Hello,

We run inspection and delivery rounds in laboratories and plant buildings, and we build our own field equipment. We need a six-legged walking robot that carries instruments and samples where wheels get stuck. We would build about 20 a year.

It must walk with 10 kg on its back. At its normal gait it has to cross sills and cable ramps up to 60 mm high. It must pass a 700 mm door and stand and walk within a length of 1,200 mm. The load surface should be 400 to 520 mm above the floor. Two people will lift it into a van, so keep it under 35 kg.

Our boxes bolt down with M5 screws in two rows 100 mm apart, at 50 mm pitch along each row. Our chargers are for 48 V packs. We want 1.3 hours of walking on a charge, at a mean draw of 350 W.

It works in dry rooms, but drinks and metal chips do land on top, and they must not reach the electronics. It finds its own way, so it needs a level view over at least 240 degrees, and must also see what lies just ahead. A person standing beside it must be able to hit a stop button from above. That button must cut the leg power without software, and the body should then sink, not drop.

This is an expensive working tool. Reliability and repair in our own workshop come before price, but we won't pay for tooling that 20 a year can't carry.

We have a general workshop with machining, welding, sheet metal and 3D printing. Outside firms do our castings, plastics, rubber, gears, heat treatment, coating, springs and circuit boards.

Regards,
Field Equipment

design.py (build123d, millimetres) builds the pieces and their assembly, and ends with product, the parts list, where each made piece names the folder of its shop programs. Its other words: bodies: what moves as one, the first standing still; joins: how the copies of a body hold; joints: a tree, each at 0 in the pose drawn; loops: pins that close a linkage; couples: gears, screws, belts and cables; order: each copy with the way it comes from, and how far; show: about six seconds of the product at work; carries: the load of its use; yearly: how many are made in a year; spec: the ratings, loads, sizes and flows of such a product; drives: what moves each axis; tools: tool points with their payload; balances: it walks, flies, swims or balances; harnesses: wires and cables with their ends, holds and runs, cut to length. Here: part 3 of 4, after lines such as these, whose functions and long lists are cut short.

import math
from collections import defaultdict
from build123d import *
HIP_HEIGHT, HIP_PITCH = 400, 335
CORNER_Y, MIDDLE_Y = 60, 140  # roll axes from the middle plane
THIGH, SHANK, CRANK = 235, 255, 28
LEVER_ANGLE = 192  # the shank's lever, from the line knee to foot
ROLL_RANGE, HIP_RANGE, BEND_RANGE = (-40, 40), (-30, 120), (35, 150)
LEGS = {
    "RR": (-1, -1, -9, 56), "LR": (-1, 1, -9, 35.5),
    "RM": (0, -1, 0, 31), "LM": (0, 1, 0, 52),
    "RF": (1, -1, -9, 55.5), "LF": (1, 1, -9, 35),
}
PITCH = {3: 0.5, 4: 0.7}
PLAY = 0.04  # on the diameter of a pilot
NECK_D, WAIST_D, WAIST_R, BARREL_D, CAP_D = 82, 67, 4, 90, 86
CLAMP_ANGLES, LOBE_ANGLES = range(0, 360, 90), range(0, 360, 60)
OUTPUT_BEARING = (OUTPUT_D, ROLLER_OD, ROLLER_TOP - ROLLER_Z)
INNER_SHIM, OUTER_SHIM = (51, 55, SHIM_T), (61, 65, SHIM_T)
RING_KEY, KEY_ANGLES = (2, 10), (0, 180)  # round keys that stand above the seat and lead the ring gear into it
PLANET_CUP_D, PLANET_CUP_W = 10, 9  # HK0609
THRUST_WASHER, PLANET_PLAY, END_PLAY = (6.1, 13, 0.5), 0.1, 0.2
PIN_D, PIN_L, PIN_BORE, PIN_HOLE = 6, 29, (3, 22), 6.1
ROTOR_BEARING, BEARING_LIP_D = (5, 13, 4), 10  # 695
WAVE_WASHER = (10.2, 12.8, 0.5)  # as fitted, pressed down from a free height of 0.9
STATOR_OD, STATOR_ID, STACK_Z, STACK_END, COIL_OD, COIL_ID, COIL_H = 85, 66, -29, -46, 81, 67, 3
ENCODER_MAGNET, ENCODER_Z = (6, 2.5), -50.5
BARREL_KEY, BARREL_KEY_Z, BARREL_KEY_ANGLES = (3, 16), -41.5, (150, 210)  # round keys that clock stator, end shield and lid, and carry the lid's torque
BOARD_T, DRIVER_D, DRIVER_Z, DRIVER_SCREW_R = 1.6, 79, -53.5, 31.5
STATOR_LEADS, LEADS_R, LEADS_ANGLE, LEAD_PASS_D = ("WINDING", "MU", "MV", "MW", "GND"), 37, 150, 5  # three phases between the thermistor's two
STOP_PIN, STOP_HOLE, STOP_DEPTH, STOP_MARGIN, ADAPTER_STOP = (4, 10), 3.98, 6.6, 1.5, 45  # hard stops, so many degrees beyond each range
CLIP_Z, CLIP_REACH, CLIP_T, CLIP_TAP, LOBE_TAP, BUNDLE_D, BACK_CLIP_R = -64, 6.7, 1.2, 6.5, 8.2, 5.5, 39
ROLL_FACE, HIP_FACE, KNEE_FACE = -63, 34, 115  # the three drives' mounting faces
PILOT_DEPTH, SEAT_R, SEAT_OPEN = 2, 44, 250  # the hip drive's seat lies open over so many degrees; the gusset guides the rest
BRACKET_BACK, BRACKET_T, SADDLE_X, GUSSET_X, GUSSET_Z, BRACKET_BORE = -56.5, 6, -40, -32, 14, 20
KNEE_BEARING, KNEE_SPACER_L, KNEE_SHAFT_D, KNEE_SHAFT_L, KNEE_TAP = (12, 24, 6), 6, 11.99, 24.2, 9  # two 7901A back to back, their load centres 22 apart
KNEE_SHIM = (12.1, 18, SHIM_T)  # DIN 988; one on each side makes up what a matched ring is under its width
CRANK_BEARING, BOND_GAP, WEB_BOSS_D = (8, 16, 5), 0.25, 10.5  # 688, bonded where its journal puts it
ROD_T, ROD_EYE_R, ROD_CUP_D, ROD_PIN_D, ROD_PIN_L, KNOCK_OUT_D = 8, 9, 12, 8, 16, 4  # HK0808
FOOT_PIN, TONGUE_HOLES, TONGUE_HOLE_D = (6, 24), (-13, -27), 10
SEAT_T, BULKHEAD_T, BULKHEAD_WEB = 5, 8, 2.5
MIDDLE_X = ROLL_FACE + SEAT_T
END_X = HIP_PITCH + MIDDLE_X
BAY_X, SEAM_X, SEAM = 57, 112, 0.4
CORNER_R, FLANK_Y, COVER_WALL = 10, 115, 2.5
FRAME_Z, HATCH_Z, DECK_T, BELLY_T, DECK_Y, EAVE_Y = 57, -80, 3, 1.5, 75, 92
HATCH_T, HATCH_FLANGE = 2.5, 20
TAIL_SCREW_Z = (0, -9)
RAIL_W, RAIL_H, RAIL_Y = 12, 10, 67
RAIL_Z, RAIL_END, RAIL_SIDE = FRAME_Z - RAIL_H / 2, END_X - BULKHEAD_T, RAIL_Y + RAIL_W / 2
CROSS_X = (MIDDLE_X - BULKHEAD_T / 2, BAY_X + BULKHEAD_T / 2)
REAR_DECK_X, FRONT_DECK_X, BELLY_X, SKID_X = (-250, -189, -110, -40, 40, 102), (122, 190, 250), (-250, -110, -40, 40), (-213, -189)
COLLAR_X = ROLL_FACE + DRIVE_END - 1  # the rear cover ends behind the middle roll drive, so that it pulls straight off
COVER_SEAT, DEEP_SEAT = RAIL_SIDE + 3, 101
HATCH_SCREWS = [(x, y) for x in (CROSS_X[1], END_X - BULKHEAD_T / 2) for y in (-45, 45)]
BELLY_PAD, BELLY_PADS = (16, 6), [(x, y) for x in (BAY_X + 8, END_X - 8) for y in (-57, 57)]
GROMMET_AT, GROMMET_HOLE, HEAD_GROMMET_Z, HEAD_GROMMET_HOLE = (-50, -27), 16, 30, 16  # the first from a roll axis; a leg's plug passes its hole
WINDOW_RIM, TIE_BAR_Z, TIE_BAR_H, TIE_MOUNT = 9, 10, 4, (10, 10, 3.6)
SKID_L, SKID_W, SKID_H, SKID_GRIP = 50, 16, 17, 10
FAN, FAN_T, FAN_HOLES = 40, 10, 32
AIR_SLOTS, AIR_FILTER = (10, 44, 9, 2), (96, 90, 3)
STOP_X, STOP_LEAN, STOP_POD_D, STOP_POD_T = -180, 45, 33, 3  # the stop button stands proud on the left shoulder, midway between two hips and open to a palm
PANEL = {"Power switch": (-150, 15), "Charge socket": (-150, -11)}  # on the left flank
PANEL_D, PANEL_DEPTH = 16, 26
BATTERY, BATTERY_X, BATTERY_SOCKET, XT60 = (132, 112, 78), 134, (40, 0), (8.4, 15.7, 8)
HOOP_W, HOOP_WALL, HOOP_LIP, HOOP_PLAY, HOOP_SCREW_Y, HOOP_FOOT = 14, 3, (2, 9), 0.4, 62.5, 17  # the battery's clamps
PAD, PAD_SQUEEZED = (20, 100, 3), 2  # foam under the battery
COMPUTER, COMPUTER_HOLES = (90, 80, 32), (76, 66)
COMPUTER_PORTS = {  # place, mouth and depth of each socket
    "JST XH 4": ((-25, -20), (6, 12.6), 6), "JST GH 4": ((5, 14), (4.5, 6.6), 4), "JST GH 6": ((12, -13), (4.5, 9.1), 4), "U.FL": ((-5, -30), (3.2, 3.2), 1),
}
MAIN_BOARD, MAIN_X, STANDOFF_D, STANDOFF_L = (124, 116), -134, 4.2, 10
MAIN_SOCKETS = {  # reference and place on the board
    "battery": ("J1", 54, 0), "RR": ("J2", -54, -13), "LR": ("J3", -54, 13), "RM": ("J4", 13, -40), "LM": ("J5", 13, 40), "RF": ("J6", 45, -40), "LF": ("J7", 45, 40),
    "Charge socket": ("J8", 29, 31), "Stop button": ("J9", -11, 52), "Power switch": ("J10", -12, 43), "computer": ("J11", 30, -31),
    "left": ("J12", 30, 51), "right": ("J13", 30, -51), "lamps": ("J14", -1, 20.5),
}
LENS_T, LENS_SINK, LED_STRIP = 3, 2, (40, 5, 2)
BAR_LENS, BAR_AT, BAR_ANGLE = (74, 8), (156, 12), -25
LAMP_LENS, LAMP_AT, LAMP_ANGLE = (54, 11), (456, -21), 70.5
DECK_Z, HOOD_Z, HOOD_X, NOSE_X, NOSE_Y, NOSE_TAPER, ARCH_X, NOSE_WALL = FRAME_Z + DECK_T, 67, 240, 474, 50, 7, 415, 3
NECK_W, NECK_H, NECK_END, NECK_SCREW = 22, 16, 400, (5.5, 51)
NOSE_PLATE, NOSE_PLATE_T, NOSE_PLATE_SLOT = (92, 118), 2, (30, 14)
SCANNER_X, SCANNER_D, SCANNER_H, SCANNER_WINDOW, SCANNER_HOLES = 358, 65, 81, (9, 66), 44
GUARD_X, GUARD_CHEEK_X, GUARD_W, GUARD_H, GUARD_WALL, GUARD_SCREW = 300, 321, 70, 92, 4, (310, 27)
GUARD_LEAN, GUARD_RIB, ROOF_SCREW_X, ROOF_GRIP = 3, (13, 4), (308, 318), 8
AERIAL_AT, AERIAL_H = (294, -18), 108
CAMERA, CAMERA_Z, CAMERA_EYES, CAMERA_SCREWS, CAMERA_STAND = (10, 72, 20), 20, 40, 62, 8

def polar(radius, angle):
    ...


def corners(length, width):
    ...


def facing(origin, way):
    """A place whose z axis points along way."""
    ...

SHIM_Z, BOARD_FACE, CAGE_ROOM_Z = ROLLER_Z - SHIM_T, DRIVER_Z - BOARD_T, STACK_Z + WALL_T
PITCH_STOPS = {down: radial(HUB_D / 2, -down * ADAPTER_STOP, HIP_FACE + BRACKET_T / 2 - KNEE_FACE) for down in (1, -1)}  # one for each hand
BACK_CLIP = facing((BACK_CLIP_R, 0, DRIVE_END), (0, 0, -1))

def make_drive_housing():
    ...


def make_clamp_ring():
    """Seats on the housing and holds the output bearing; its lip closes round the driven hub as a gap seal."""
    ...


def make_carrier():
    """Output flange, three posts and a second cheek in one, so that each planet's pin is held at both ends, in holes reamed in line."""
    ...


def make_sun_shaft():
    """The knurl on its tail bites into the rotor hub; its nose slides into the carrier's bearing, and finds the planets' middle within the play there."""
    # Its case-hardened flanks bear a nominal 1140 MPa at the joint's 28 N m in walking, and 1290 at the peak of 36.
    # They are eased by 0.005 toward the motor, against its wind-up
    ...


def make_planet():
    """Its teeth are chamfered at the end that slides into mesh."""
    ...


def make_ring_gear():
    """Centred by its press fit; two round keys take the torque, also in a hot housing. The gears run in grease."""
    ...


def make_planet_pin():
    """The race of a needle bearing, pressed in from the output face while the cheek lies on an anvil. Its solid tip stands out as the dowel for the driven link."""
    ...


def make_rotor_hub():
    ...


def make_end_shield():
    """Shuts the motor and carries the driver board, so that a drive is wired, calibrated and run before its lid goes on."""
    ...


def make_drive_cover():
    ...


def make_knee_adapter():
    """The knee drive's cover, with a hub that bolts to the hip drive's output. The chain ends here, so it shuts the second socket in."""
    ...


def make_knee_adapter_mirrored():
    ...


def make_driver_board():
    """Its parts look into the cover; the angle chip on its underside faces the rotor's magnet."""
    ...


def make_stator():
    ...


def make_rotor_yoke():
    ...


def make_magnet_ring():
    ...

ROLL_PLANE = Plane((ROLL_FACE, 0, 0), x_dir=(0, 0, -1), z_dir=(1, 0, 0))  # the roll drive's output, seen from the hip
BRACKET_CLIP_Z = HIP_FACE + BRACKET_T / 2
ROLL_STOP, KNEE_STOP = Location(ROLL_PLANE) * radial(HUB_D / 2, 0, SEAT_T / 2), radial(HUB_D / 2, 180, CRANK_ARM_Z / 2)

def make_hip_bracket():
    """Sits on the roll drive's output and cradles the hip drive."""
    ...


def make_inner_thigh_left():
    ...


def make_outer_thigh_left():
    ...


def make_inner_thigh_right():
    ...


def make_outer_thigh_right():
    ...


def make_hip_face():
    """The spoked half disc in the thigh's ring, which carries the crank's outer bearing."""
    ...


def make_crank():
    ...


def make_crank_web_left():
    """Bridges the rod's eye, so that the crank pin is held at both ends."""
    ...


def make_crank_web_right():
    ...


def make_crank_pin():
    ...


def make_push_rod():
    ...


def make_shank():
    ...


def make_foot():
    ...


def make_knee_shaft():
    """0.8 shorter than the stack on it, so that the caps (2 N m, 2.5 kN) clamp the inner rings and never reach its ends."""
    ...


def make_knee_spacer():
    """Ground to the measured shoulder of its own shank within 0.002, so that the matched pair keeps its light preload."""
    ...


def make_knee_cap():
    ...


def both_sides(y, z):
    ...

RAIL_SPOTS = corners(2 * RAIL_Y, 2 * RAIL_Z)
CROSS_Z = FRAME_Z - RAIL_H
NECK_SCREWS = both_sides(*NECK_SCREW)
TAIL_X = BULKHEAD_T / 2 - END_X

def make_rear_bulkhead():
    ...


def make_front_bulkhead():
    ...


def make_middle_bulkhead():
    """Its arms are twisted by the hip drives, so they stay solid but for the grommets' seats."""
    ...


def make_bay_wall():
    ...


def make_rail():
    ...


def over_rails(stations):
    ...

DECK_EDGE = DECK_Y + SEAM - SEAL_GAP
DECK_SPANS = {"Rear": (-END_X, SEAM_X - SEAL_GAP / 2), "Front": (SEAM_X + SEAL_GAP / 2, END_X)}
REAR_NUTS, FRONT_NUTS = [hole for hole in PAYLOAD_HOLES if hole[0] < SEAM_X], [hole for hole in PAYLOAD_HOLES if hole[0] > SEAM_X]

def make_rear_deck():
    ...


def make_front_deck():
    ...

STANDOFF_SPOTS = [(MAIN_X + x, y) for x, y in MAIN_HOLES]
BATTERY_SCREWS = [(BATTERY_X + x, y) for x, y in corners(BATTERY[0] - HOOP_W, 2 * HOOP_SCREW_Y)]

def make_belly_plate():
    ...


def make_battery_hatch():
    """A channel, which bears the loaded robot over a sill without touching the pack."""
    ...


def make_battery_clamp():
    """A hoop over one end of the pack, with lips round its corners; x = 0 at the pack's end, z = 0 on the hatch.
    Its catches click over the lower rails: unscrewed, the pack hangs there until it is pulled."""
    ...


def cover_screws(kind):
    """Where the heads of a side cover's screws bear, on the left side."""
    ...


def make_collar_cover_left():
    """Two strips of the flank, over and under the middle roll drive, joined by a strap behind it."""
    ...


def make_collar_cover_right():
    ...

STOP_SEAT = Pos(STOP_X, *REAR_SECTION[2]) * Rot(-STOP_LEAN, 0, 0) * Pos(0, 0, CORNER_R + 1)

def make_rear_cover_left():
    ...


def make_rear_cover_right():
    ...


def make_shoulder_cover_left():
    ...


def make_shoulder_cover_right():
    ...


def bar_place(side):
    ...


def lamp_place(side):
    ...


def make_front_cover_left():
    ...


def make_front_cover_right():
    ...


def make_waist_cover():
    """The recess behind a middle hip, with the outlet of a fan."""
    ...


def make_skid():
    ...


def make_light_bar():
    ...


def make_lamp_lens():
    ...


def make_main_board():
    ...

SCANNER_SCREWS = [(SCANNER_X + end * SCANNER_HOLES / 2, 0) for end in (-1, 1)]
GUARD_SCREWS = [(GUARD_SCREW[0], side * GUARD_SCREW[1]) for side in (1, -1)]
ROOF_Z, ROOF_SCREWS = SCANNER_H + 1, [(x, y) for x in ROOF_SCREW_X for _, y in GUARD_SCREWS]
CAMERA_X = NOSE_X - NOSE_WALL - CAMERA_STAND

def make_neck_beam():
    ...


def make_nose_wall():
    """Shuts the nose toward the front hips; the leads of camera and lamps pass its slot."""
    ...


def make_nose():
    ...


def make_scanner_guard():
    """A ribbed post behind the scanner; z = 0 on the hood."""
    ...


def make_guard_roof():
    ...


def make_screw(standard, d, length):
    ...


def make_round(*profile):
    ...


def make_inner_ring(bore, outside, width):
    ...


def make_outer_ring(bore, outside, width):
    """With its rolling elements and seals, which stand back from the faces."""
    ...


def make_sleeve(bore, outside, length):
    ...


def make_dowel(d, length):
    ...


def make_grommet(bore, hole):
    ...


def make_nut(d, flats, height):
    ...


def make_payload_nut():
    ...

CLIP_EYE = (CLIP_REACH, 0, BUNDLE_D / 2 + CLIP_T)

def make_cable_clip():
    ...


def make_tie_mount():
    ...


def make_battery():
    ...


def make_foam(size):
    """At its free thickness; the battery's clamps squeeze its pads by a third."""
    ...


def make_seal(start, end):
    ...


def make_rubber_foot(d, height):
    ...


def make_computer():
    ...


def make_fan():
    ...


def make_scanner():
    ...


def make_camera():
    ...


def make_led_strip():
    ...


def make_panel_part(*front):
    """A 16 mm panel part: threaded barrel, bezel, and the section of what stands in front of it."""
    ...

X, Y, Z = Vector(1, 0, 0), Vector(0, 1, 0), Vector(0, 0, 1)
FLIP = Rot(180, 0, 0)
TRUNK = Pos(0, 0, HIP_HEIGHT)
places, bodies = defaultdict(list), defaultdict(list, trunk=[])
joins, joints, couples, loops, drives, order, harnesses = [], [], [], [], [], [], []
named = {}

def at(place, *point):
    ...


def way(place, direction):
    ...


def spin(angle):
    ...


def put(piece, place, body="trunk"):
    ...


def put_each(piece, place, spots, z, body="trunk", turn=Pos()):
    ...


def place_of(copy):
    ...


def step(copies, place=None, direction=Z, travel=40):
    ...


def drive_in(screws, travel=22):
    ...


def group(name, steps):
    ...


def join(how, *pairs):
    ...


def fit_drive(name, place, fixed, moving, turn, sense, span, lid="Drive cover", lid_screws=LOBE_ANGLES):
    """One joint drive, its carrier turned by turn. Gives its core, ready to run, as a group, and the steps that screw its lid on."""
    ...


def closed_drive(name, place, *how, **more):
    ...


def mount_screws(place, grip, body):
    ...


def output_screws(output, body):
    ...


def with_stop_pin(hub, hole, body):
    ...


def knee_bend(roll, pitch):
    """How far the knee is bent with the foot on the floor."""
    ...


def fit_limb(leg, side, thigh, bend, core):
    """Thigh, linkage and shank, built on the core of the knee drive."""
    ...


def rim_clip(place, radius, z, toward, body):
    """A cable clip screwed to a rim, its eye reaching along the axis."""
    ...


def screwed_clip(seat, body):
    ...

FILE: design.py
def fit_leg(leg):
    """Gives the steps that build this leg on its bulkhead."""
    station, side, roll, pitch = LEGS[leg]
    ahead = -1 if station < 0 else 1
    down = ahead * side
    centre = TRUNK * Pos(station * HIP_PITCH, side * (CORNER_Y if station else MIDDLE_Y), 0)
    square = Location(Plane((0, 0, 0), x_dir=X * ahead, z_dir=Y * side))
    hip, bend = centre * Rot(side * roll, 0, 0) * square, knee_bend(roll, pitch)
    thigh_angle, clocking = down * 90 + side * pitch, down * 135 - side * 45
    roll_place, hip_place = centre * square * Location(ROLL_PLANE), hip * Pos(0, 0, HIP_FACE)
    thigh = hip * Pos(0, 0, KNEE_FACE) * spin(thigh_angle)
    knee_place = thigh * spin(clocking)
    hip_body, thigh_body = f"{leg} hip", f"{leg} thigh"
    roll_drive = closed_drive(f"{leg} roll", roll_place, "trunk", hip_body, down * roll, down, [limit - roll for limit in ROLL_RANGE])
    hip_drive = closed_drive(f"{leg} pitch", hip_place, hip_body, thigh_body, thigh_angle + clocking, side, [limit - pitch for limit in HIP_RANGE],
                             lid_screws=[angle for angle in LOBE_ANGLES if angle != 180])  # none behind the bracket, so that the lid comes off in place
    core, close = fit_drive(f"{leg} knee", knee_place, thigh_body, f"{leg} crank", side * (LEVER_ANGLE - bend) + 60 - clocking, -side,
                            [limit - bend for limit in BEND_RANGE], "Knee adapter" if down > 0 else "Knee adapter mirrored")
    limb = fit_limb(leg, side, thigh, bend, core)
    back_clip, fit_back = screwed_clip(hip_place * Location(Plane(BACK_CLIP.position, x_dir=Y * down, z_dir=-Z)), hip_body)
    hip_clip, fit_hip = rim_clip(hip, SEAT_R, BRACKET_CLIP_Z, 1, hip_body)
    knee_clip, fit_knee = rim_clip(knee_place, CAP_D / 2, CLIP_Z, -1, thigh_body)
    named[leg] = {"hip": hip, "square": centre * square, "down": down, "clips": (back_clip, hip_clip, knee_clip), "wrap": down * (thigh_angle + clocking)}
    return [
        step(roll_drive, roll_place, -Z, 20), mount_screws(roll_place, SEAT_T, "trunk"),
        step(with_stop_pin(put("Hip bracket", hip, hip_body), ROLL_STOP, hip_body), hip, X, 20), output_screws(hip * Location(ROLL_PLANE), hip_body),
        {"put": [group(f"{leg} clipped drive", [step(hip_drive), *fit_back])], "path": [way(hip, Z * -6), way(hip, X * 100)]}, mount_screws(hip_place, BRACKET_T, hip_body),
        step(with_stop_pin(named[f"{leg} knee"]["lid"], PITCH_STOPS[down], thigh_body), hip, Z, 20),
        output_screws(hip_place * spin(thigh_angle + clocking), thigh_body),
        *fit_hip, *fit_knee, step(limb, hip, Z, 20), *close]


def across(x, inward):
    """A place across the trunk, with y up."""
    return TRUNK * Location(Plane((x, 0, 0), x_dir=Y * inward, z_dir=X * inward))


def panel_steps(piece, seat, wall):
    return [step(put(piece, seat), seat, Z, 32), step(put("Panel nut", seat * Pos(0, 0, -wall) * FLIP), seat, -Z, 28)]


def fit_hips(piece, place, pair, axis_y):
    """A bulkhead with its two legs."""
    plate = put(piece, place)
    grommets = put_each("Leg grommet", place, both_sides(axis_y + GROMMET_AT[0], GROMMET_AT[1]), 0)
    join("snap", *[(grommet, plate) for grommet in grommets])  # the rubber's groove closes on the plate; its slit isn't drawn
    steps = [step(plate), *fit_leg("R" + pair), *fit_leg("L" + pair), step(grommets, place, -Z, 8)]  # slit, so they go round the laid cables
    for grommet in grommets:
        named[("L" if place_of(grommet).position.Y > 0 else "R") + pair]["grommet"] = grommet
    return group(f"{piece} with legs", steps)


def fit_frame():
    rear, middle, front = across(-END_X, 1), across(MIDDLE_X, -1), across(END_X, -1)
    rear_hips = fit_hips("Rear bulkhead", rear, "R", CORNER_Y)
    middle_hips, front_hips = fit_hips("Middle bulkhead", middle, "M", MIDDLE_Y), fit_hips("Front bulkhead", front, "F", CORNER_Y)
    rails = [TRUNK * Pos(0, y, z) * (Pos() if z > 0 else FLIP) for y, z in RAIL_SPOTS]
    order.append(step(middle_hips))
    for rail in rails:
        order.extend([step(put("Rail", rail), rail, Z, 20), drive_in([put("Sunk screw M4x20", rail * Pos(CROSS_X[0], 0, RAIL_H / 2))])])
    order.append(step(put("Bay wall", across(BAY_X + BULKHEAD_T, -1)), TRUNK, X, RAIL_END))
    order.extend(drive_in([put("Sunk screw M4x20", rail * Pos(CROSS_X[1], 0, RAIL_H / 2))]) for rail in rails)
    for hips, place in ((rear_hips, rear), (front_hips, front)):
        order.extend([step(hips, place, -Z, 80), drive_in(put_each("Sunk screw M4x16", place, RAIL_SPOTS, 0, turn=FLIP), 17)])
    grommet = put("Head grommet", front * Pos(0, HEAD_GROMMET_Z, 0))
    join("snap", (grommet, "Front bulkhead-1"))
    order.append(step(grommet, front, -Z, 8))


def fit_light(piece, place, shell):
    seat = TRUNK * place * Pos(0, 0, -LENS_SINK)
    pane, strip = put(piece, seat), put("LED strip", seat)
    join("glue", (strip, pane), (pane, shell))
    return step(group(f"light of {pane}", [step(pane), step(strip, seat, -Z, 5)]), seat, Z, 10)


def fit_head():
    hood = TRUNK * Pos(0, 0, HOOD_Z)
    nose, scanner, window = put("Nose", TRUNK), put("Scanner", hood * Pos(SCANNER_X, 0, 0)), put("Scanner window", hood * Pos(SCANNER_X, 0, SCANNER_WINDOW[0]))
    camera = TRUNK * Location(Plane.YZ.offset(CAMERA_X)) * Pos(0, CAMERA_Z, 0)
    lamps = [fit_light("Lamp lens", lamp_place(side), nose) for side in (-1, 1)]
    wall = across(NECK_END, 1)
    neck = group("neck", [step(put("Neck beam", TRUNK)), step(put("Nose wall", wall), wall, Z, 10), drive_in(put_each("Button screw M4x10", wall, NECK_SCREWS, NOSE_PLATE_T))])
    head = group("head", [
        step(nose), *lamps, step(put("Depth camera", camera), camera, -Z, 80),
        drive_in(put_each("Tapping screw", camera, both_sides(CAMERA_SCREWS / 2, 0), -CAMERA[0], turn=FLIP)),
        step(put("Aerial", hood * Pos(*AERIAL_AT, 0)), hood, Z, 20), step(put("Aerial nut", TRUNK * Pos(*AERIAL_AT, DECK_Z) * FLIP), hood, -Z, 10),
        step([scanner, window], hood, Z, 10), {"put": [neck], "path": [[-20, 0, 0], [0, 0, -30]]},
        drive_in(put_each("Button screw M4x30", TRUNK, SCANNER_SCREWS, DECK_Z - NECK_H, turn=FLIP), 34),
        step(put("Scanner guard", hood), hood, Z, GUARD_H + 20), drive_in(put_each("Tapping screw", TRUNK, GUARD_SCREWS, DECK_Z, turn=FLIP)),
        step(put("Guard roof", hood), hood, Z, 30), drive_in(put_each("Tapping screw", hood, ROOF_SCREWS, ROOF_Z + ROOF_GRIP))])
    order.extend([step(head, TRUNK, X, 160), drive_in(put_each("Cap screw M4x16", across(END_X, -1), NECK_SCREWS, BULKHEAD_T))])

def fit_bays():
    belly, hatch = TRUNK * Pos(0, 0, -FRAME_Z - BELLY_T), TRUNK * Pos(0, 0, HATCH_Z - HATCH_T)
    plate, standoffs = put("Belly plate", belly), put_each("Standoff", belly, STANDOFF_SPOTS, 0)
    join("press", *[(standoff, plate) for standoff in standoffs])  # clinched by a head that isn't drawn
    mat = put("Air filter", belly * Pos(MAIN_X, 0, BELLY_T))
    join("glue", (mat, plate))
    electronics = group("electronics", [
        step(plate), step(standoffs, belly, -Z, 14), step(mat, belly), step(put("Main board", belly * Pos(MAIN_X, 0, STANDOFF_L)), belly),
        drive_in(put_each("Button screw M3x6", belly, STANDOFF_SPOTS, STANDOFF_L + BOARD_T)),
        step(put("Computer", belly * Pos(0, 0, BELLY_T)), belly), drive_in(put_each("Button screw M3x8", belly, corners(*COMPUTER_HOLES), 0, turn=FLIP))])
    ends = [hatch * Pos(BATTERY_X, 0, HATCH_T) * spin(angle) * Pos(BATTERY[0] / 2, 0, 0) for angle in (0, 180)]
    lid, pads = put("Battery hatch", hatch), [put("Battery pad", end * Pos(-HOOP_W, 0, 0)) for end in ends]
    feet, clamps = put_each("Belly pad", hatch, BELLY_PADS, 0), [put("Battery clamp", end) for end in ends]
    join("glue", *[(pad, lid) for pad in pads + feet])
    join("snap", *[(clamp, rail) for clamp in clamps for rail in ("Rail-1", "Rail-3")])
    pack = group("battery on its hatch", [
        step(lid), step(pads, hatch), step(put("Battery", hatch * Pos(BATTERY_X, 0, HATCH_T + PAD_SQUEEZED)), hatch),
        step(clamps, hatch, Z, 85), drive_in(put_each("Tapping screw", hatch, BATTERY_SCREWS, 0, turn=FLIP)), step(feet, hatch, -Z, 10)])
    order.extend([
        step(electronics, belly, -Z, 60), drive_in(put_each("Button screw M3x8", belly, over_rails(BELLY_X), 0, turn=FLIP)),
        step(put_each("Skid", belly, over_rails([sum(SKID_X) / 2]), 0), belly, -Z, 10),
        drive_in(put_each("Cap screw M3x20", belly, over_rails(SKID_X), -SKID_GRIP, turn=FLIP), 30),
        step(pack, hatch, -Z, 90), drive_in(put_each("Button screw M4x10", hatch, HATCH_SCREWS, 0, turn=FLIP))])


def fit_flank(side):
    hand = "left" if side > 0 else "right"
    waist = TRUNK * spin(90 - 90 * side)
    covers = {kind: put(f"{kind} cover {hand}", TRUNK) for kind in ("Rear", "Collar", "Shoulder", "Front")}
    fan = waist * Location(Plane.XZ.offset(-RAIL_SIDE))
    covers["Waist"] = group(f"{hand} waist", [
        step(put("Waist cover", waist)), step(put("Fan", fan), fan, Z, 10),
        drive_in(put_each("Button screw M3x16", fan, corners(FAN_HOLES, FAN_HOLES), RAIL_SIDE - COVER_SEAT, turn=FLIP)),
        step(put_each("Fan nut", fan, corners(FAN_HOLES, FAN_HOLES), FAN_T), fan, Z, 6)])
    covers["Front"] = group(f"{hand} front flank", [step(covers["Front"]), fit_light("Light bar", bar_place(side), covers["Front"])])
    if side > 0:
        steps = [step(covers["Rear"]), *panel_steps("Stop button", TRUNK * STOP_SEAT, STOP_POD_T)]
        for piece, (x, z) in PANEL.items():
            steps += panel_steps(piece, TRUNK * Location(Plane((x, FLANK_Y, z), x_dir=X, z_dir=Y)), COVER_WALL)
        covers["Rear"] = group("switch panel", steps)
    outward = [0, 45 * side, 0]
    ways_in = {"Waist": [[0, (FAN_T + 4) * side, 0], [0, 0, 130]], "Collar": [[COLLAR_X - MIDDLE_X - 2, 0, 0], outward], "Rear": [outward],
               "Shoulder": [[SEAM_X - BAY_X, 0, 0], outward], "Front": [outward]}
    for kind, path in ways_in.items():
        order.append({"put": [covers[kind]], "path": path})
        for x, y, z in cover_screws(kind):
            screw = put("Button screw M3x10" if y == COVER_SEAT else "Cap screw M3x35", TRUNK * facing((x, side * y, z), (0, side, 0)))
            order.append({"put": [screw], "path": [[0, (37 if y == COVER_SEAT else 48) * side, 0], [0, 0, z]]})
    order.append(drive_in([put("Button screw M3x8", TRUNK * facing((TAIL_X, side * FLANK_Y, z), (0, side, 0))) for z in TAIL_SCREW_Z], 10))


def sealed_deck(end, place, holes, *cross_seal):
    """A deck with its blind nuts, and with tape on the edges that meet a cover or the other deck."""
    plate, nuts = put(f"{end} deck", place), put_each("Payload nut", place, holes, 0, turn=FLIP)
    join("press", *[(nut, plate) for nut in nuts])  # clinched: the sheet flows into an undercut that isn't drawn
    steps = [step(plate), step(nuts, place, -Z, 5)]
    for piece, spot, outward in [(f"{end} deck seal", (sum(DECK_SPANS[end]) / 2, side * DECK_EDGE), Y * side) for side in (1, -1)] + list(cross_seal):
        edge = place * Location(Plane((*spot, DECK_T / 2), x_dir=Z.cross(outward), z_dir=outward))
        seal = put(piece, edge)
        join("glue", (seal, plate))
        steps.append(step(seal, edge, Z, 5))
    return group(f"sealed {end.lower()} deck", steps)


def fit_decks():
    top = TRUNK * Pos(0, 0, FRAME_Z)
    front, rear = sealed_deck("Front", top, FRONT_NUTS), sealed_deck("Rear", top, REAR_NUTS, ("Cross seal", (DECK_SPANS["Rear"][1], 0), X))
    order.extend([
        {"put": [front], "path": [[-45, 0, 0], [0, 0, 30]]}, step(rear, top, Z, 20),
        drive_in(put_each("Sunk screw M3x10", top, over_rails(REAR_DECK_X + FRONT_DECK_X), DECK_T))])


fit_frame()
fit_flank(-1)
fit_flank(1)
fit_head()
FRAME_DONE = len(order)
fit_bays()
fit_decks()


# ================================================================ Wiring
# Rails
#   48 V     battery (40 A, own BMS) > XT60 and AWG12 silicone wire (38 A) > 25 A fuse; a 2 A charger feeds it through a diode, which leaves the socket's pins dead, and a 4 A fuse
#   motors   48 V behind two banks of four MOSFETs in series; each gate runs through its own contact of the stop button and its own output of the controller, which also obeys a stop by radio
#            a thermistor precharges the link in 0.5 s; a 15 A plug-in fuse for each leg; the controller holds a leg to 15 A without end and 28 A for a second, and all six to 25 A
#            from 56 V a chopper burns what the battery won't take back; it has a slow 2.5 A fuse, and a guard that opens both banks at 250 J
#   logic    48 V behind the power switch and a slow 2 A fuse, to the main board and all drivers; a stop leaves it on, so they keep their angles and short their phases, and the body sinks damped
#            if the battery trips, each driver lives on what its own motor generates, and brakes as well
#   12 V     40 W module for computer, scanner and camera (29 W); a 1 A converter for controller and chopper; another, on a 0.5 A fuse, for two fans (2 W) and four LED strips (2 W)
#   3.3 V    made on each board, for controller, CAN transceivers, angle chip and inertial unit
# What reaches what
#   motors   a stator's phase and thermistor leads pass its end shield and are soldered into the driver board, which cuts the current back from 110 C; there are no brakes
#   angles   the angle chip reads the rotor, and repeats every 36 degrees of the joint. So the robot starts lying on its pads, knees folded to their stops and shanks flat on the floor:
#            the floor then sets each hip to 60 and each roll to 21 degrees outward, within 6
#   drivers  one chain to a leg, main board > roll > pitch > knee: two AWG18 wires and two contacts to a pole, an AWG26 wire for the logic and a twisted pair for CAN; two legs share a bus
#            all 18 boards are alike: at the knee a jumper ends the bus, and the lid shuts the second socket in
#   sensors  scanner, depth camera and aerial go to the computer by "Scanner lead", "Nose" and "Aerial lead"; the computer talks to the main board by "Computer link"
#   others   fans and light bars by the flank harnesses, the nose lamps by "Nose", the stop button by "Stop lead", power switch and charge socket by "Panel"
BOARD_TOP = STANDOFF_L + BOARD_T - FRAME_Z - BELLY_T
BEFORE_DECKS = "@battery on its hatch"


def led(place, *points):
    return [at(place, *point) for point in points]


def main_socket(name, **more):
    return {"board": "Main board-1", "ref": MAIN_SOCKETS[name][0], **more}


def over_socket(name, height):
    _, x, y = MAIN_SOCKETS[name]
    return at(TRUNK, MAIN_X + x, y, BOARD_TOP + height)


def drive_socket(drive, hand, **more):
    """hand: the sign of the socket's angle on its drive."""
    return {"board": named[drive]["board"], "ref": "J2" if hand > 0 else "J1", "amps": 8.5, "keyed": "a drive's two sockets are in parallel", **more}


def end_on(copy, by, point, out, row=Y, **more):
    place = place_of(copy)
    return {"on": copy, "by": by, "at": at(place, *point), "out": way(place, out), "row": way(place, row), **more}


def solder_tags(part, pitch=5):
    return end_on(f"{part}-1", "solder", (0, 0, -PANEL_DEPTH), -Z, X, pitch=pitch)


def computer_port(by):
    return end_on("Computer-1", by, (*COMPUTER_PORTS[by][0], COMPUTER[2]), Z)


def held_by(copy, point=CLIP_EYE, along=Y):
    return {"by": copy, "at": at(place_of(copy), *point), "along": way(place_of(copy), along)}


def tie_mount(copy, point, up, bundle, aside=X):
    """A cable tie on a mount that is stuck to copy, for a bundle that runs along the trunk."""
    seat = TRUNK * Location(Plane(point, x_dir=X, z_dir=up))
    mount = put("Tie mount", seat)
    join("glue", (mount, copy))
    order.insert(FRAME_DONE, {"put": [mount], "path": [list(up * 2), list(aside * 12), [0, 0, -140]]})
    return {"tie": mount, "at": at(seat, 0, 0, TIE_MOUNT[2] + bundle / 2), "along": [1, 0, 0]}


def tied(wall, y, bundle):
    """On the bar of the middle bulkhead (0) or of the bay wall (1)."""
    return tie_mount(("Middle bulkhead-1", "Bay wall-1")[wall], (CROSS_X[wall], y, TIE_BAR_Z), Z, bundle)


def on_rail(x, side, bundle):
    """On the inner face of an upper rail."""
    return tie_mount("Rail-4" if side > 0 else "Rail-2", (x, side * (RAIL_Y - RAIL_W / 2), RAIL_Z - 0.5), Y * -side, bundle)


def under_rail(x, side, bundle):
    """Under an upper rail, lower than the payload nuts."""
    return tie_mount("Rail-4" if side > 0 else "Rail-2", (x, side * RAIL_Y, CROSS_Z), -Z, bundle, Y * -side)


def chain(amps, supply="+48V", bus=("CANH", "CANL")):
    """The conductors of one link of a leg's chain, which carries so many amps without end."""
    power = [(supply, "red")] * 2 + [("GND", "black")] * 2
    return {"wires": [["VLOGIC", "a.3", "b.3", "AWG26 orange PTFE flex", 0.06],
                      *[[net, f"a.{pin}", f"b.{pin}", f"AWG18 {colour} PTFE flex", amps / 2] for pin, (net, colour) in enumerate(power, 5)]],
            "cables": [{"kind": "2x0.14 twisted pair robot cable", "d": 1.8, "from": "a", "to": "b", "cores": [[bus[0], "1", "1", "white", 0.05], [bus[1], "2", "2", "blue", 0.05]]}]}


def braided(*via):
    return {"via": list(via), "cover": "braid"}


def wire_motor(drive):
    place, stator, board, last = (named[drive][word] for word in ("place", "stator", "board", "last"))
    leads = end_on(stator, "lead", (*polar(LEADS_R, LEADS_ANGLE), STACK_END - COIL_H), -Z, Vector(polar(1, LEADS_ANGLE)), pitch=0.6)
    arch = [at(place, *polar(radius, angle), BOARD_FACE - 7) for radius, angle in ((34, 139), (33, 101))]
    harnesses.append({
        "name": f"{drive} motor leads", "after": last, "ends": {"stator": leads, "pads": {"board": board, "ref": "J3"}}, "runs": [["stator", 50, *arch, "pads"]],
        "wires": [[net, f"stator.{pin}", f"pads.{pin}", *(("AWG18 yellow PTFE", 7) if net[0] == "M" else ("AWG28 white PTFE", 0.01))] for pin, net in enumerate(STATOR_LEADS, 1)]})


def wire_leg(leg):
    station, side, _, _ = LEGS[leg]
    hip, square, down, wrap = (named[leg][word] for word in ("hip", "square", "down", "wrap"))
    back_clip, hip_clip, knee_clip = named[leg]["clips"]

    def round_hip(*stations):
        """Points (radius, angle, z) about the hip axis; 0 degrees looks away from the bulkhead, 90 down."""
        return [at(hip, *polar(radius, down * angle), z) for radius, angle, z in stations]

    holds = {"middle": tied(0, side * 34, 5.2), "bay": tied(1, side * 34, 5.2), "rail": on_rail(125, side, 5.2)} if station > 0 else {}
    feed = {-1: [105, over_socket(leg, 50), *led(TRUNK, (-192, side * 9, 24), (-206, side * 5, 33))],
            0: [125, over_socket(leg, 55), *led(TRUNK, (-121, side * 58, 32), (-121, side * 84, 31))],
            1: [66, over_socket(leg, 48), "middle", 125, "bay", 80, "rail", 130, *led(TRUNK, (170, side * 34, 30), (200, side * 6, 33))]}[station]
    harnesses.append({
        "name": f"{leg} feed", "after": BEFORE_DECKS, "ends": {"a": main_socket(leg, amps=8.5, keyed="by its length; left and right share a bus"), "b": drive_socket(f"{leg} roll", -down)},
        "holds": holds, "runs": [braided("a", *feed, "b")], **chain(15, f"V_{leg}>+48V", (f"CANH_{leg[1]}>CANH", f"CANL_{leg[1]}>CANL"))})
    inboard, below = GROMMET_AT[0], -down * GROMMET_AT[1]
    harnesses.append({
        "name": f"{leg} hip link", "after": f"@{leg} limb", "ends": {"a": drive_socket(f"{leg} roll", down), "b": drive_socket(f"{leg} pitch", down)},
        "holds": {"grommet": held_by(named[leg]["grommet"], (0, 0, BULKHEAD_WEB / 2), Z) | {"after": named[leg]["grommet"]}, "clip": held_by(back_clip)},
        "runs": [["a", 80, *led(square, (-110, below * 1.1, inboard - 1), (-85, below, inboard)), "grommet"],
                 braided("grommet", 117, at(square, -15, below, inboard - 2), "clip"), braided("clip", 40, *round_hip((50, 9, -39), (56, 22, -32)), "b")],
        **chain(15)})
    harnesses.append({
        "name": f"{leg} knee link", "after": f"@{leg} limb", "ends": {"a": drive_socket(f"{leg} pitch", -down), "b": drive_socket(f"{leg} knee", down)},
        "holds": {"hip": held_by(hip_clip), "thigh": held_by(knee_clip)},
        "runs": [braided("a", 90, *round_hip((55, -31, -16), (53, -31, 10), (49, -22, 37)), "hip"),
                 braided("hip", 189, *round_hip(*[(48, wrap * k / 6, 44) for k in range(1, 6)]), "thigh"),  # an open coil round the adapter's hub
                 braided("thigh", 42, *round_hip((52, wrap + 15, 46), (56, wrap + 27, 53)), "b")],
        **chain(8.5)})
    for joint in ("roll", "pitch", "knee"):
        wire_motor(f"{leg} {joint}")


def wire_trunk():
    harnesses.append({
        "name": "Battery lead", "after": BEFORE_DECKS,
        "ends": {"pack": end_on("Battery-1", "XT60", (*BATTERY_SOCKET, BATTERY[2]), Z), "board": main_socket("battery")},
        "holds": {"middle": tied(0, 0, 9.2), "bay": tied(1, 0, 9.2)},
        "runs": [["pack", 160, *led(TRUNK, (150, 0, 42), (105, 0, 12)), "bay",  # slack to unplug the pack below the trunk
                  125, "middle", 54, over_socket("battery", 52), "board"]],
        "wires": [["GND", "pack.1", "board.1", "AWG12 black silicone", 20], ["VBAT", "pack.2", "board.2", "AWG12 red silicone", 20]]})
    harnesses.append({
        "name": "Computer link", "after": BEFORE_DECKS, "ends": {"board": main_socket("computer"), "cpu": computer_port("JST XH 4")}, "holds": {"tie": tied(0, -20, 3.1)},
        "runs": [{"via": ["board", 85, over_socket("computer", 40), "tie", 64, "cpu"], "cover": "twisted"}],
        "wires": [[net, f"board.{pin}", f"cpu.{pin}", size, amps] for pin, (net, size, amps) in enumerate(
            (("CPU12", "AWG22 red", 2.5), ("GND", "AWG22 black", 2.5), ("TXD", "AWG26 white", 0.01), ("RXD", "AWG26 green", 0.01)), 1)]})
    harnesses.append({
        "name": "Stop lead", "after": BEFORE_DECKS, "ends": {"plug": main_socket("Stop button"), "button": solder_tags("Stop button", 3)},
        "runs": [{"via": ["plug", 95, over_socket("Stop button", 22), at(TRUNK * STOP_SEAT, 0, 0, -PANEL_DEPTH - 18), "button"], "cover": "twisted"}],
        "wires": [[f"STOP_{net}", f"plug.{pin}", f"button.{tag}", f"AWG26 {colour} silicone", 0.01]
                  for tag, (net, pin, colour) in enumerate((("A1", 1, "yellow"), ("A2", 2, "brown"), ("B1", 4, "violet"), ("B2", 5, "grey")), 1)]})
    circuits = {"Power switch": (("KEY", "VLOGIC"), "AWG22", 1.4), "Charge socket": (("CHARGE", "GND"), "AWG20", 2)}
    ends, runs, wires = {}, [], []
    for part, (nets, size, amps) in circuits.items():
        name, (x, z) = part.split()[0].lower(), PANEL[part]
        ends.update({name: solder_tags(part), f"{name}_plug": main_socket(part)})
        runs.append({"via": [f"{name}_plug", 90, over_socket(part, 22), at(TRUNK, x, 68, z), name], "cover": "twisted"})
        wires += [[net, f"{name}_plug.{pin}", f"{name}.{pin}", f"{size} {colour} silicone", amps] for pin, (net, colour) in enumerate(zip(nets, ("red", "black")), 1)]
    harnesses.append({"name": "Panel", "after": BEFORE_DECKS, "ends": ends, "runs": runs, "wires": wires})


def strip_lead(number):
    return end_on(f"LED strip-{number}", "lead", (0, 0, -LED_STRIP[2]), -Z, pitch=1.2)


def twelve_volt_pairs(plug, *loads):
    return [[net, f"{plug}.{2 * k + pin}", f"{load}.{pin}", f"AWG26 {colour} silicone", 0.1]
            for k, load in enumerate(loads) for pin, (net, colour) in enumerate((("AUX12", "red"), ("GND", "black")), 1)]


def sensor_cable(start, end, d, supply, *signals):
    colours = ("red", "black", "white", "green", "orange", "yellow")
    cores = [[net, str(pin), str(pin), colours[pin - 1], 0.6 if pin < 3 else 0.02] for pin, net in enumerate((supply, "GND", *signals), 1)]
    return {"kind": f"{len(cores)}x0.08 screened cable", "d": d, "from": start, "to": end, "cores": cores}


def to_head(y, rise):
    """The way between the front roll drives and through the head grommet."""
    return led(TRUNK, (232, 3 * y, 43 + rise), (END_X, y, HEAD_GROMMET_Z + rise))


def wire_head():
    threaded = {"fitted_in_place": True}
    lamp_runs = [["fork", 104, at(TRUNK, LAMP_AT[0] - 14, side * 14, LAMP_AT[1] + 12), f"{hand} lamp"] for hand, side in (("right", -1), ("left", 1))]
    harnesses.append({
        "name": "Nose", "after": BEFORE_DECKS,
        "ends": {"usb": computer_port("JST GH 4") | threaded, "lamps": main_socket("lamps", **threaded), "right lamp": strip_lead(3), "left lamp": strip_lead(4),
                 "camera": end_on("Depth camera-1", "lead", (0, 4, -CAMERA[0]), -Z, X)},
        "holds": {"middle": tied(0, 18, 2.7), "bay": tied(1, 18, 4.7), "rail": under_rail(165, 1, 4.7), "neck": tie_mount("Neck beam-1", (312, 5, DECK_Z - NECK_H), -Z, 4.7),
                  "fork": {"at": at(TRUNK, NECK_END + 10, 0, HEAD_GROMMET_Z), "along": [1, 0, 0]}},
        "runs": [["lamps", 112, over_socket("lamps", 45), "middle", 125, "bay"], ["usb", 82, "bay"],
                 {"via": ["bay", 125, at(TRUNK, 115, 36, 32), "rail", 178, *to_head(2.5, 2), "neck", 100, "fork"], "cover": "ties"}, ["fork", 45, "camera"], *lamp_runs],
        "wires": twelve_volt_pairs("lamps", "right lamp", "left lamp"), "cables": [sensor_cable("usb", "camera", 3.2, "+5V", "D-", "D+")]})
    harnesses.append({
        "name": "Scanner lead", "after": BEFORE_DECKS,
        "ends": {"lan": computer_port("JST GH 6") | threaded, "scanner": end_on("Scanner-1", "lead", (0, 0, 0), -Z)},
        "holds": {"bay": tied(1, -11, 3.6), "rail": under_rail(165, -1, 3.6), "neck": tie_mount("Neck beam-1", (300, -5, DECK_Z - NECK_H), -Z, 3.6)},
        "runs": [["lan", 76, "bay", 129, at(TRUNK, 115, -32, 32), "rail", 167, *to_head(-1, -3), "neck", 94, at(TRUNK, SCANNER_X - 16, -2, HEAD_GROMMET_Z - 4), "scanner"]],
        "cables": [sensor_cable("lan", "scanner", 3.6, "+12V", "TX+", "TX-", "RX+", "RX-")]})
    harnesses.append({
        "name": "Aerial lead", "after": BEFORE_DECKS,
        "ends": {"radio": computer_port("U.FL") | {"exit": [1, 0, 0]}, "aerial": end_on("Aerial-1", "lead", (0, 0, -12), -Z)},
        "holds": {"bay": tied(1, -22, 1.1), "rail": on_rail(165, -1, 1.1)},
        "runs": [["radio", 82, "bay", 128, at(TRUNK, 125, -42, 51), "rail", 175, *to_head(-3.5, 3), at(TRUNK, AERIAL_AT[0] - 3, 0.7 * AERIAL_AT[1], HEAD_GROMMET_Z + 7), "aerial"]],
        "cables": [{"kind": "coax", "d": 1.13, "from": "radio", "to": "aerial"}]})


def wire_flank(hand, side, number):
    harnesses.append({
        "name": f"{hand.capitalize()} flank", "after": BEFORE_DECKS,
        "ends": {"board": main_socket(hand, keyed="the three 12 V sockets have the same pins"), "bar": strip_lead(number),
                 "fan": end_on(f"Fan-{number}", "lead", (-side * FAN / 2, 12, FAN_T - 3), X * -side, pitch=1.2)},
        "holds": {"middle": tied(0, side * 50, 2.7), "bay": tied(1, side * 50, 2.2)},
        "runs": [["board", 86, over_socket(hand, 40), "middle", 125, "bay", 130, at(TRUNK, BAR_AT[0] - 25, side * 68, BAR_AT[1]), "bar"], ["middle", 50, "fan"]],
        "wires": twelve_volt_pairs("board", "fan", "bar")})


for leg_name in LEGS:
    wire_leg(leg_name)
wire_trunk()
wire_head()
wire_flank("right", -1, 1)
wire_flank("left", 1, 2)


# ================================================================ The gait
def leg_angles(leg, ahead, lift, sway):
    """Joint values that put a foot so far ahead of its hip and so far off the floor, the leg rolled by sway."""
    _, _, roll, pitch = LEGS[leg]
    bend = knee_bend(roll, pitch)
    drop = polar(THIGH, pitch)[0] + polar(SHANK, bend - pitch)[0] - lift
    reach = math.hypot(ahead, drop)
    new_bend = math.degrees(math.acos((reach ** 2 - THIGH ** 2 - SHANK ** 2) / (2 * THIGH * SHANK)))
    new_pitch = math.degrees(math.acos((reach ** 2 + THIGH ** 2 - SHANK ** 2) / (2 * reach * THIGH)) - math.atan2(ahead, drop))
    return {f"{leg} roll": sway, f"{leg} pitch": round(new_pitch - pitch, 1), f"{leg} knee": round(new_bend - bend, 1)}


def stride(swinging):
    """One tripod lifts, reaches forward and lands under its hips, where the knees' lever is short, while the other pushes back."""
    moves = []
    for swing, stance in (((-105, 70, 5), (-35, 0, 0)), ((-15, 70, 5), (-80, 0, 0)), ((10, 0, 0), (-130, 0, 0))):
        angles = {joint: value for leg in LEGS for joint, value in leg_angles(leg, *(swing if leg in swinging else stance)).items()}
        moves.append({"move": angles, "seconds": 0.4})
    return moves


TRIPODS = (("RR", "LM", "RF"), ("LR", "RM", "LF"))
HIGH_STEP = [{"move": leg_angles("RF", *foot), "seconds": 0.5} for foot in ((20, 215, 15), (170, 150, 30), (-130, 0, 0))]


def copies(piece, shape):
    return [place * shape for place in places[piece]]


if __name__ == "__main__":
    assembly = Compound(children=[
        *copies("Drive housing", make_drive_housing()),  # Drive housing
        *copies("Clamp ring", make_clamp_ring()),  # Clamp ring
        *copies("Drive cover", make_drive_cover()),  # Drive cover
        *copies("Knee adapter", make_knee_adapter()),  # Knee adapter
        *copies("Carrier", make_carrier()),  # Carrier
        *copies("Rotor hub", make_rotor_hub()),  # Rotor hub
        *copies("Sun shaft", make_sun_shaft()),  # Sun shaft
        *copies("Planet", make_planet()),  # Planet
        *copies("Planet pin", make_planet_pin()),  # Planet pin
        *copies("Ring gear", make_ring_gear()),  # Ring gear
        *copies("Driver board", make_driver_board()),  # Driver board
        *copies("Hip bracket", make_hip_bracket()),  # Hip bracket
        *copies("Inner thigh left", make_inner_thigh_left()),  # Inner thigh left
        *copies("Inner thigh right", make_inner_thigh_right()),  # Inner thigh right
        *copies("Outer thigh left", make_outer_thigh_left()),  # Outer thigh left
        *copies("Outer thigh right", make_outer_thigh_right()),  # Outer thigh right
        *copies("Hip face", make_hip_face()),  # Hip face
        *copies("Crank", make_crank()),  # Crank
        *copies("Crank web left", make_crank_web_left()),  # Crank web left
        *copies("Crank web right", make_crank_web_right()),  # Crank web right
        *copies("Crank pin", make_crank_pin()),  # Crank pin
        *copies("Push rod", make_push_rod()),  # Push rod
        *copies("Shank", make_shank()),  # Shank
        *copies("Foot", make_foot()),  # Foot
        *copies("Knee shaft", make_knee_shaft()),  # Knee shaft
        *copies("Knee spacer", make_knee_spacer()),  # Knee spacer
        *copies("Knee cap", make_knee_cap()),  # Knee cap
        *copies("Rear bulkhead", make_rear_bulkhead()),  # Rear bulkhead
        *copies("Middle bulkhead", make_middle_bulkhead()),  # Middle bulkhead
        *copies("Front bulkhead", make_front_bulkhead()),  # Front bulkhead
        *copies("Bay wall", make_bay_wall()),  # Bay wall
        *copies("Rail", make_rail()),  # Rail
        *copies("Rear deck", make_rear_deck()),  # Rear deck
        *copies("Front deck", make_front_deck()),  # Front deck
        *copies("Belly plate", make_belly_plate()),  # Belly plate
        *copies("Battery hatch", make_battery_hatch()),  # Battery hatch
        *copies("Rear cover left", make_rear_cover_left()),  # Rear cover left
        *copies("Rear cover right", make_rear_cover_right()),  # Rear cover right
        *copies("Shoulder cover left", make_shoulder_cover_left()),  # Shoulder cover left
        *copies("Shoulder cover right", make_shoulder_cover_right()),  # Shoulder cover right
        *copies("Front cover left", make_front_cover_left()),  # Front cover left
        *copies("Front cover right", make_front_cover_right()),  # Front cover right
        *copies("Waist cover", make_waist_cover()),  # Waist cover
        *copies("Skid", make_skid()),  # Skid
        *copies("Light bar", make_light_bar()),  # Light bar
        *copies("Main board", make_main_board()),  # Main board
        *copies("Neck beam", make_neck_beam()),  # Neck beam
        *copies("Nose wall", make_nose_wall()),  # Nose wall
        *copies("Nose", make_nose()),  # Nose
        *copies("Scanner guard", make_scanner_guard()),  # Scanner guard
        *copies("Lamp lens", make_lamp_lens()),  # Lamp lens
        *copies("Collar cover left", make_collar_cover_left()),  # Collar cover left
        *copies("Collar cover right", make_collar_cover_right()),  # Collar cover right
        *copies("Battery clamp", make_battery_clamp()),  # Battery clamp
        *copies("End shield", make_end_shield()),  # End shield
        *copies("Knee adapter mirrored", make_knee_adapter_mirrored()),  # Knee adapter mirrored
        *copies("Guard roof", make_guard_roof()),  # Guard roof
        *copies("Stator", make_stator()),  # Stator
        *copies("Rotor yoke", make_rotor_yoke()),  # Rotor yoke
        *copies("Magnet ring", make_magnet_ring()),  # Magnet ring
        *copies("Encoder magnet", make_dowel(*ENCODER_MAGNET)),  # Encoder magnet
        *copies("Output bearing inner ring", make_inner_ring(*OUTPUT_BEARING)),  # Output bearing inner ring
        *copies("Output bearing outer ring", make_outer_ring(*OUTPUT_BEARING)),  # Output bearing outer ring
        *copies("Rotor bearing inner ring", make_inner_ring(*ROTOR_BEARING)),  # Rotor bearing inner ring
        *copies("Rotor bearing outer ring", make_outer_ring(*ROTOR_BEARING)),  # Rotor bearing outer ring
        *copies("Crank bearing inner ring", make_inner_ring(*CRANK_BEARING)),  # Crank bearing inner ring
        *copies("Crank bearing outer ring", make_outer_ring(*CRANK_BEARING)),  # Crank bearing outer ring
        *copies("Knee bearing inner ring", make_inner_ring(*KNEE_BEARING)),  # Knee bearing inner ring
        *copies("Knee bearing outer ring", make_outer_ring(*KNEE_BEARING)),  # Knee bearing outer ring
        *copies("Planet needle bearing", make_sleeve(PIN_D + PLAY, PLANET_CUP_D, PLANET_CUP_W)),  # Planet needle bearing
        *copies("Thrust washer", make_sleeve(*THRUST_WASHER)),  # Thrust washer
        *copies("Inner shim", make_sleeve(*INNER_SHIM)),  # Inner shim
        *copies("Outer shim", make_sleeve(*OUTER_SHIM)),  # Outer shim
        *copies("Knee shim", make_sleeve(*KNEE_SHIM)),  # Knee shim
        *copies("Wave washer", make_sleeve(*WAVE_WASHER)),  # Wave washer
        *copies("Rod needle bearing", make_sleeve(ROD_PIN_D + PLAY, ROD_CUP_D, ROD_T)),  # Rod needle bearing
        *copies("Crank journal", make_dowel(ROD_PIN_D, 28)),  # Crank journal
        *copies("Rod pin", make_dowel(ROD_PIN_D, ROD_PIN_L)),  # Rod pin
        *copies("Stop pin", make_dowel(*STOP_PIN)),  # Stop pin
        *copies("Ring key", make_dowel(*RING_KEY)),  # Ring key
        *copies("Barrel key", make_dowel(*BARREL_KEY)),  # Barrel key
        *copies("Foot pin", make_dowel(*FOOT_PIN)),  # Foot pin
        *copies("Thigh dowel", make_dowel(3, 10)),  # Thigh dowel
        *copies("Sunk screw M3x8", make_screw("ISO10642", 3, 8)),  # Sunk screw M3x8
        *copies("Sunk screw M3x10", make_screw("ISO10642", 3, 10)),  # Sunk screw M3x10
        *copies("Sunk screw M4x10", make_screw("ISO10642", 4, 10)),  # Sunk screw M4x10
        *copies("Sunk screw M4x16", make_screw("ISO10642", 4, 16)),  # Sunk screw M4x16
        *copies("Sunk screw M4x20", make_screw("ISO10642", 4, 20)),  # Sunk screw M4x20
        *copies("Sunk screw M4x30", make_screw("ISO10642", 4, 30)),  # Sunk screw M4x30
        *copies("Cap screw M3x20", make_screw("ISO4762", 3, 20)),  # Cap screw M3x20
        *copies("Cap screw M3x35", make_screw("ISO4762", 3, 35)),  # Cap screw M3x35
        *copies("Cap screw M4x12", make_screw("ISO4762", 4, 12)),  # Cap screw M4x12
        *copies("Cap screw M4x16", make_screw("ISO4762", 4, 16)),  # Cap screw M4x16
        *copies("Button screw M3x5", make_screw("ISO7380", 3, 5)),  # Button screw M3x5
        *copies("Button screw M3x6", make_screw("ISO7380", 3, 6)),  # Button screw M3x6
        *copies("Button screw M3x8", make_screw("ISO7380", 3, 8)),  # Button screw M3x8
        *copies("Button screw M3x10", make_screw("ISO7380", 3, 10)),  # Button screw M3x10
        *copies("Button screw M3x16", make_screw("ISO7380", 3, 16)),  # Button screw M3x16
        *copies("Button screw M4x10", make_screw("ISO7380", 4, 10)),  # Button screw M4x10
        *copies("Button screw M4x30", make_screw("ISO7380", 4, 30)),  # Button screw M4x30
        *copies("Tapping screw", make_screw("TAPPING", 2.9, 16)),  # Tapping screw
        *copies("Standoff", make_sleeve(3, STANDOFF_D, STANDOFF_L)),  # Standoff
        *copies("Payload nut", make_payload_nut()),  # Payload nut
        *copies("Rear deck seal", make_seal(*DECK_SPANS["Rear"])),  # Rear deck seal
        *copies("Front deck seal", make_seal(*DECK_SPANS["Front"])),  # Front deck seal
        *copies("Cross seal", make_seal(-DECK_Y - SEAM, DECK_Y + SEAM)),  # Cross seal
        *copies("Fan nut", make_nut(3, 5.5, 2.4)),  # Fan nut
        *copies("Cable clip", make_cable_clip()),  # Cable clip
        *copies("Tie mount", make_tie_mount()),  # Tie mount
        *copies("Leg grommet", make_grommet(BUNDLE_D, GROMMET_HOLE)),  # Leg grommet
        *copies("Head grommet", make_grommet(HEAD_GROMMET_HOLE - 3, HEAD_GROMMET_HOLE)),  # Head grommet
        *copies("Battery", make_battery()),  # Battery
        *copies("Battery pad", make_foam(PAD)),  # Battery pad
        *copies("Air filter", make_foam(AIR_FILTER)),  # Air filter
        *copies("Belly pad", make_rubber_foot(*BELLY_PAD)),  # Belly pad
        *copies("Computer", make_computer()),  # Computer
        *copies("Fan", make_fan()),  # Fan
        *copies("LED strip", make_led_strip()),  # LED strip
        *copies("Stop button", make_panel_part((12, 2), (12, 10), (28, 10), (28, 18, 3), (0, 18))),  # Stop button
        *copies("Power switch", make_panel_part((12, 2), (12, 3.5, 0.5), (0, 3.5))),  # Power switch
        *copies("Charge socket", make_panel_part((15, 2), (15, 7), (12, 7), (12, -3), (0, -3))),  # Charge socket
        *copies("Panel nut", make_nut(PANEL_D, 19, 3)),  # Panel nut
        *copies("Scanner", make_scanner()),  # Scanner
        *copies("Scanner window", make_sleeve(SCANNER_D - 4, SCANNER_D, SCANNER_WINDOW[1] - SCANNER_WINDOW[0])),  # Scanner window
        *copies("Depth camera", make_camera()),  # Depth camera
        *copies("Aerial", make_round((0, -12), (6, -12), (6, 0), (9, 0), (8, 20), (3.5, AERIAL_H, 0.8), (0, AERIAL_H))),  # Aerial
        *copies("Aerial nut", make_nut(6, 10, 3.2)),  # Aerial nut
    ])


def tapped(spots, d, depth, pitch=None):
    return [{"male": False, "d": d, "pitch": pitch or PITCH[d], "from": [x, y, 0], "to": [x, y, depth]} for x, y in spots]


AL6061, AL7075, AL5052, GEAR_STEEL = "aluminium 6061-T6", "aluminium 7075-T6", "aluminium 5052-H32", "case-hardening steel 16MnCr5"
BLACK, SHELL, WHITE = "black anodised", "#222226 plastic", "white paint"

# 1.8 N m is 16 kPa in the gap and 45 W in the copper; ten to one at 96% gives 17 N m at the joint, and 3.8 N m gives 36.
MOTOR = "frameless brushless torque motor 85 x 17 with steel rotor yoke, leads and winding thermistor, 48 V, 1.8 N m at 7 A rated, 3.8 N m at 15 A peak, 1900 rpm"
ANGULAR = "sealed angular contact ball bearing 7901A, 12 x 24 x 6, 30 degrees, matched for pairs with light preload, C0 1.77 kN"
ROLLERS, LIDAR = "sealed crossed roller bearing RA5008UU, 50 x 66 x 8", "laser scanner 360 degrees, 12 V 7 W"
SEAL_TAPE = "self-adhesive closed-cell EPDM foam tape 3 x 2"
PANEL_THREAD = [{"male": True, "d": PANEL_D, "pitch": 1, "from": [0, 0, 0], "to": [0, 0, -10]}]

product = {
    "name": "Six-legged load-carrying robot",
    "yearly": 20,
    "pieces": {
        "Drive housing": {"folder": "drive_housing", "material": AL6061, "finish": BLACK},
        "Clamp ring": {"folder": "clamp_ring", "material": AL6061, "finish": BLACK},
        "Drive cover": {"folder": "drive_cover", "material": AL6061, "finish": BLACK},
        "Knee adapter": {"folder": "knee_adapter", "material": AL7075, "finish": BLACK},
        "Carrier": {"folder": "carrier", "material": AL7075, "finish": "aluminium"},
        "Rotor hub": {"folder": "rotor_hub", "material": AL7075, "finish": "aluminium"},
        "Sun shaft": {"folder": "sun_shaft", "material": GEAR_STEEL, "finish": "steel"},
        "Planet": {"folder": "planet", "material": GEAR_STEEL, "finish": "steel"},
        "Planet pin": {"folder": "planet_pin", "material": GEAR_STEEL, "finish": "steel"},
        "Ring gear": {"folder": "ring_gear", "material": "alloy steel 42CrMo4", "finish": "steel"},
        "Driver board": {"folder": "driver_board", "material": "FR4", "finish": "green plastic"},
        "Hip bracket": {"folder": "hip_bracket", "material": AL7075, "finish": BLACK},
        "Inner thigh left": {"folder": "inner_thigh_left", "material": AL6061, "finish": WHITE},
        "Inner thigh right": {"folder": "inner_thigh_right", "material": AL6061, "finish": WHITE},
        "Outer thigh left": {"folder": "outer_thigh_left", "material": AL6061, "finish": WHITE},
        "Outer thigh right": {"folder": "outer_thigh_right", "material": AL6061, "finish": WHITE},
        "Hip face": {"folder": "hip_face", "material": AL7075, "finish": BLACK},
        "Crank": {"folder": "crank", "material": AL7075, "finish": "aluminium"},
        "Crank web left": {"folder": "crank_web_left", "material": AL7075, "finish": "aluminium"},
        "Crank web right": {"folder": "crank_web_right", "material": AL7075, "finish": "aluminium"},
        "Crank pin": {"folder": "crank_pin", "material": GEAR_STEEL, "finish": "steel"},
        "Push rod": {"folder": "push_rod", "material": AL7075, "finish": BLACK},
        "Shank": {"folder": "shank", "material": AL7075, "finish": BLACK},
        "Foot": {"folder": "foot", "material": "rubber NR", "finish": "black rubber"},
        "Knee shaft": {"folder": "knee_shaft", "material": "stainless steel 303", "finish": "stainless steel"},
        "Knee spacer": {"folder": "knee_spacer", "material": "alloy steel 42CrMo4", "finish": "steel"},
        "Knee cap": {"folder": "knee_cap", "material": AL7075, "finish": BLACK},
        "Rear bulkhead": {"folder": "rear_bulkhead", "material": AL6061, "finish": BLACK},
        "Middle bulkhead": {"folder": "middle_bulkhead", "material": AL6061, "finish": BLACK},
        "Front bulkhead": {"folder": "front_bulkhead", "material": AL6061, "finish": BLACK},
        "Bay wall": {"folder": "bay_wall", "material": AL6061, "finish": BLACK},
        "Rail": {"folder": "rail", "material": AL6061, "finish": BLACK},
        "Rear deck": {"folder": "rear_deck", "material": AL5052, "finish": BLACK},
        "Front deck": {"folder": "front_deck", "material": AL5052, "finish": BLACK},
        "Belly plate": {"folder": "belly_plate", "material": AL5052, "finish": BLACK},
        "Battery hatch": {"folder": "battery_hatch", "material": AL5052, "finish": BLACK},
        "Rear cover left": {"folder": "rear_cover_left", "material": "PA12", "finish": SHELL},
        "Rear cover right": {"folder": "rear_cover_right", "material": "PA12", "finish": SHELL},
        "Shoulder cover left": {"folder": "shoulder_cover_left", "material": "PA12", "finish": SHELL},
        "Shoulder cover right": {"folder": "shoulder_cover_right", "material": "PA12", "finish": SHELL},
        "Front cover left": {"folder": "front_cover_left", "material": "PA12", "finish": SHELL},
        "Front cover right": {"folder": "front_cover_right", "material": "PA12", "finish": SHELL},
        "Waist cover": {"folder": "waist_cover", "material": "PA12", "finish": SHELL},
        "Skid": {"folder": "skid", "material": "PA12", "finish": SHELL},
        "Light bar": {"folder": "light_bar", "material": "acrylic", "finish": "#ff2a30 plastic"},
        "Main board": {"folder": "main_board", "material": "FR4", "finish": "green plastic"},
        "Neck beam": {"folder": "neck_beam", "material": AL6061, "finish": BLACK},
        "Nose wall": {"folder": "nose_wall", "material": AL5052, "finish": BLACK},
        "Nose": {"folder": "nose", "material": "PA12", "finish": WHITE},
        "Scanner guard": {"folder": "scanner_guard", "material": "PA12", "finish": WHITE},
        "Lamp lens": {"folder": "lamp_lens", "material": "acrylic", "finish": "#ffa51e plastic"},
        "Collar cover left": {"folder": "collar_cover_left", "material": "PA12", "finish": SHELL},
        "Collar cover right": {"folder": "collar_cover_right", "material": "PA12", "finish": SHELL},
        "Battery clamp": {"folder": "battery_clamp", "material": "PA12", "finish": SHELL},
        "End shield": {"folder": "end_shield", "material": AL6061, "finish": BLACK},
        "Knee adapter mirrored": {"folder": "knee_adapter_mirrored", "material": AL7075, "finish": BLACK},
        "Guard roof": {"folder": "guard_roof", "material": "PA12", "finish": WHITE},
        "Stator": {"bought": MOTOR, "finish": "copper", "grams": 255},
        "Rotor yoke": {"bought": MOTOR, "finish": "steel", "grams": 37},
        "Magnet ring": {"bought": MOTOR, "finish": "nickel", "grams": 48},
        "Encoder magnet": {"bought": "diametrically magnetised NdFeB disc magnet 6 x 2.5", "finish": "nickel", "grams": 0.5},
        "Output bearing inner ring": {"bought": ROLLERS, "finish": "steel", "material": "bearing steel 100Cr6", "grams": 32},
        "Output bearing outer ring": {"bought": ROLLERS, "finish": "steel", "material": "bearing steel 100Cr6", "grams": 50},
        "Rotor bearing inner ring": {"bought": "BEARING 695"},
        "Rotor bearing outer ring": {"bought": "BEARING 695"},
        "Crank bearing inner ring": {"bought": "BEARING 688"},
        "Crank bearing outer ring": {"bought": "BEARING 688"},
        "Knee bearing inner ring": {"bought": ANGULAR, "finish": "steel", "material": "bearing steel 100Cr6", "grams": 3.5},
        "Knee bearing outer ring": {"bought": ANGULAR, "finish": "steel", "material": "bearing steel 100Cr6", "grams": 7.5},
        "Planet needle bearing": {"bought": "drawn cup needle roller bearing HK0609", "finish": "steel", "grams": 2.4},
        "Thrust washer": {"bought": "hardened ground thrust washer 6 x 13 x 0.5", "finish": "steel", "material": "bearing steel 100Cr6", "grams": 0.4},
        "Inner shim": {"bought": "precision shim ring 51 x 55 x 0.2, from a set in steps of 0.01", "finish": "steel", "material": "spring steel", "grams": 0.5},
        "Outer shim": {"bought": "precision shim ring 61 x 65 x 0.2, from a set in steps of 0.01", "finish": "steel", "material": "spring steel", "grams": 0.6},
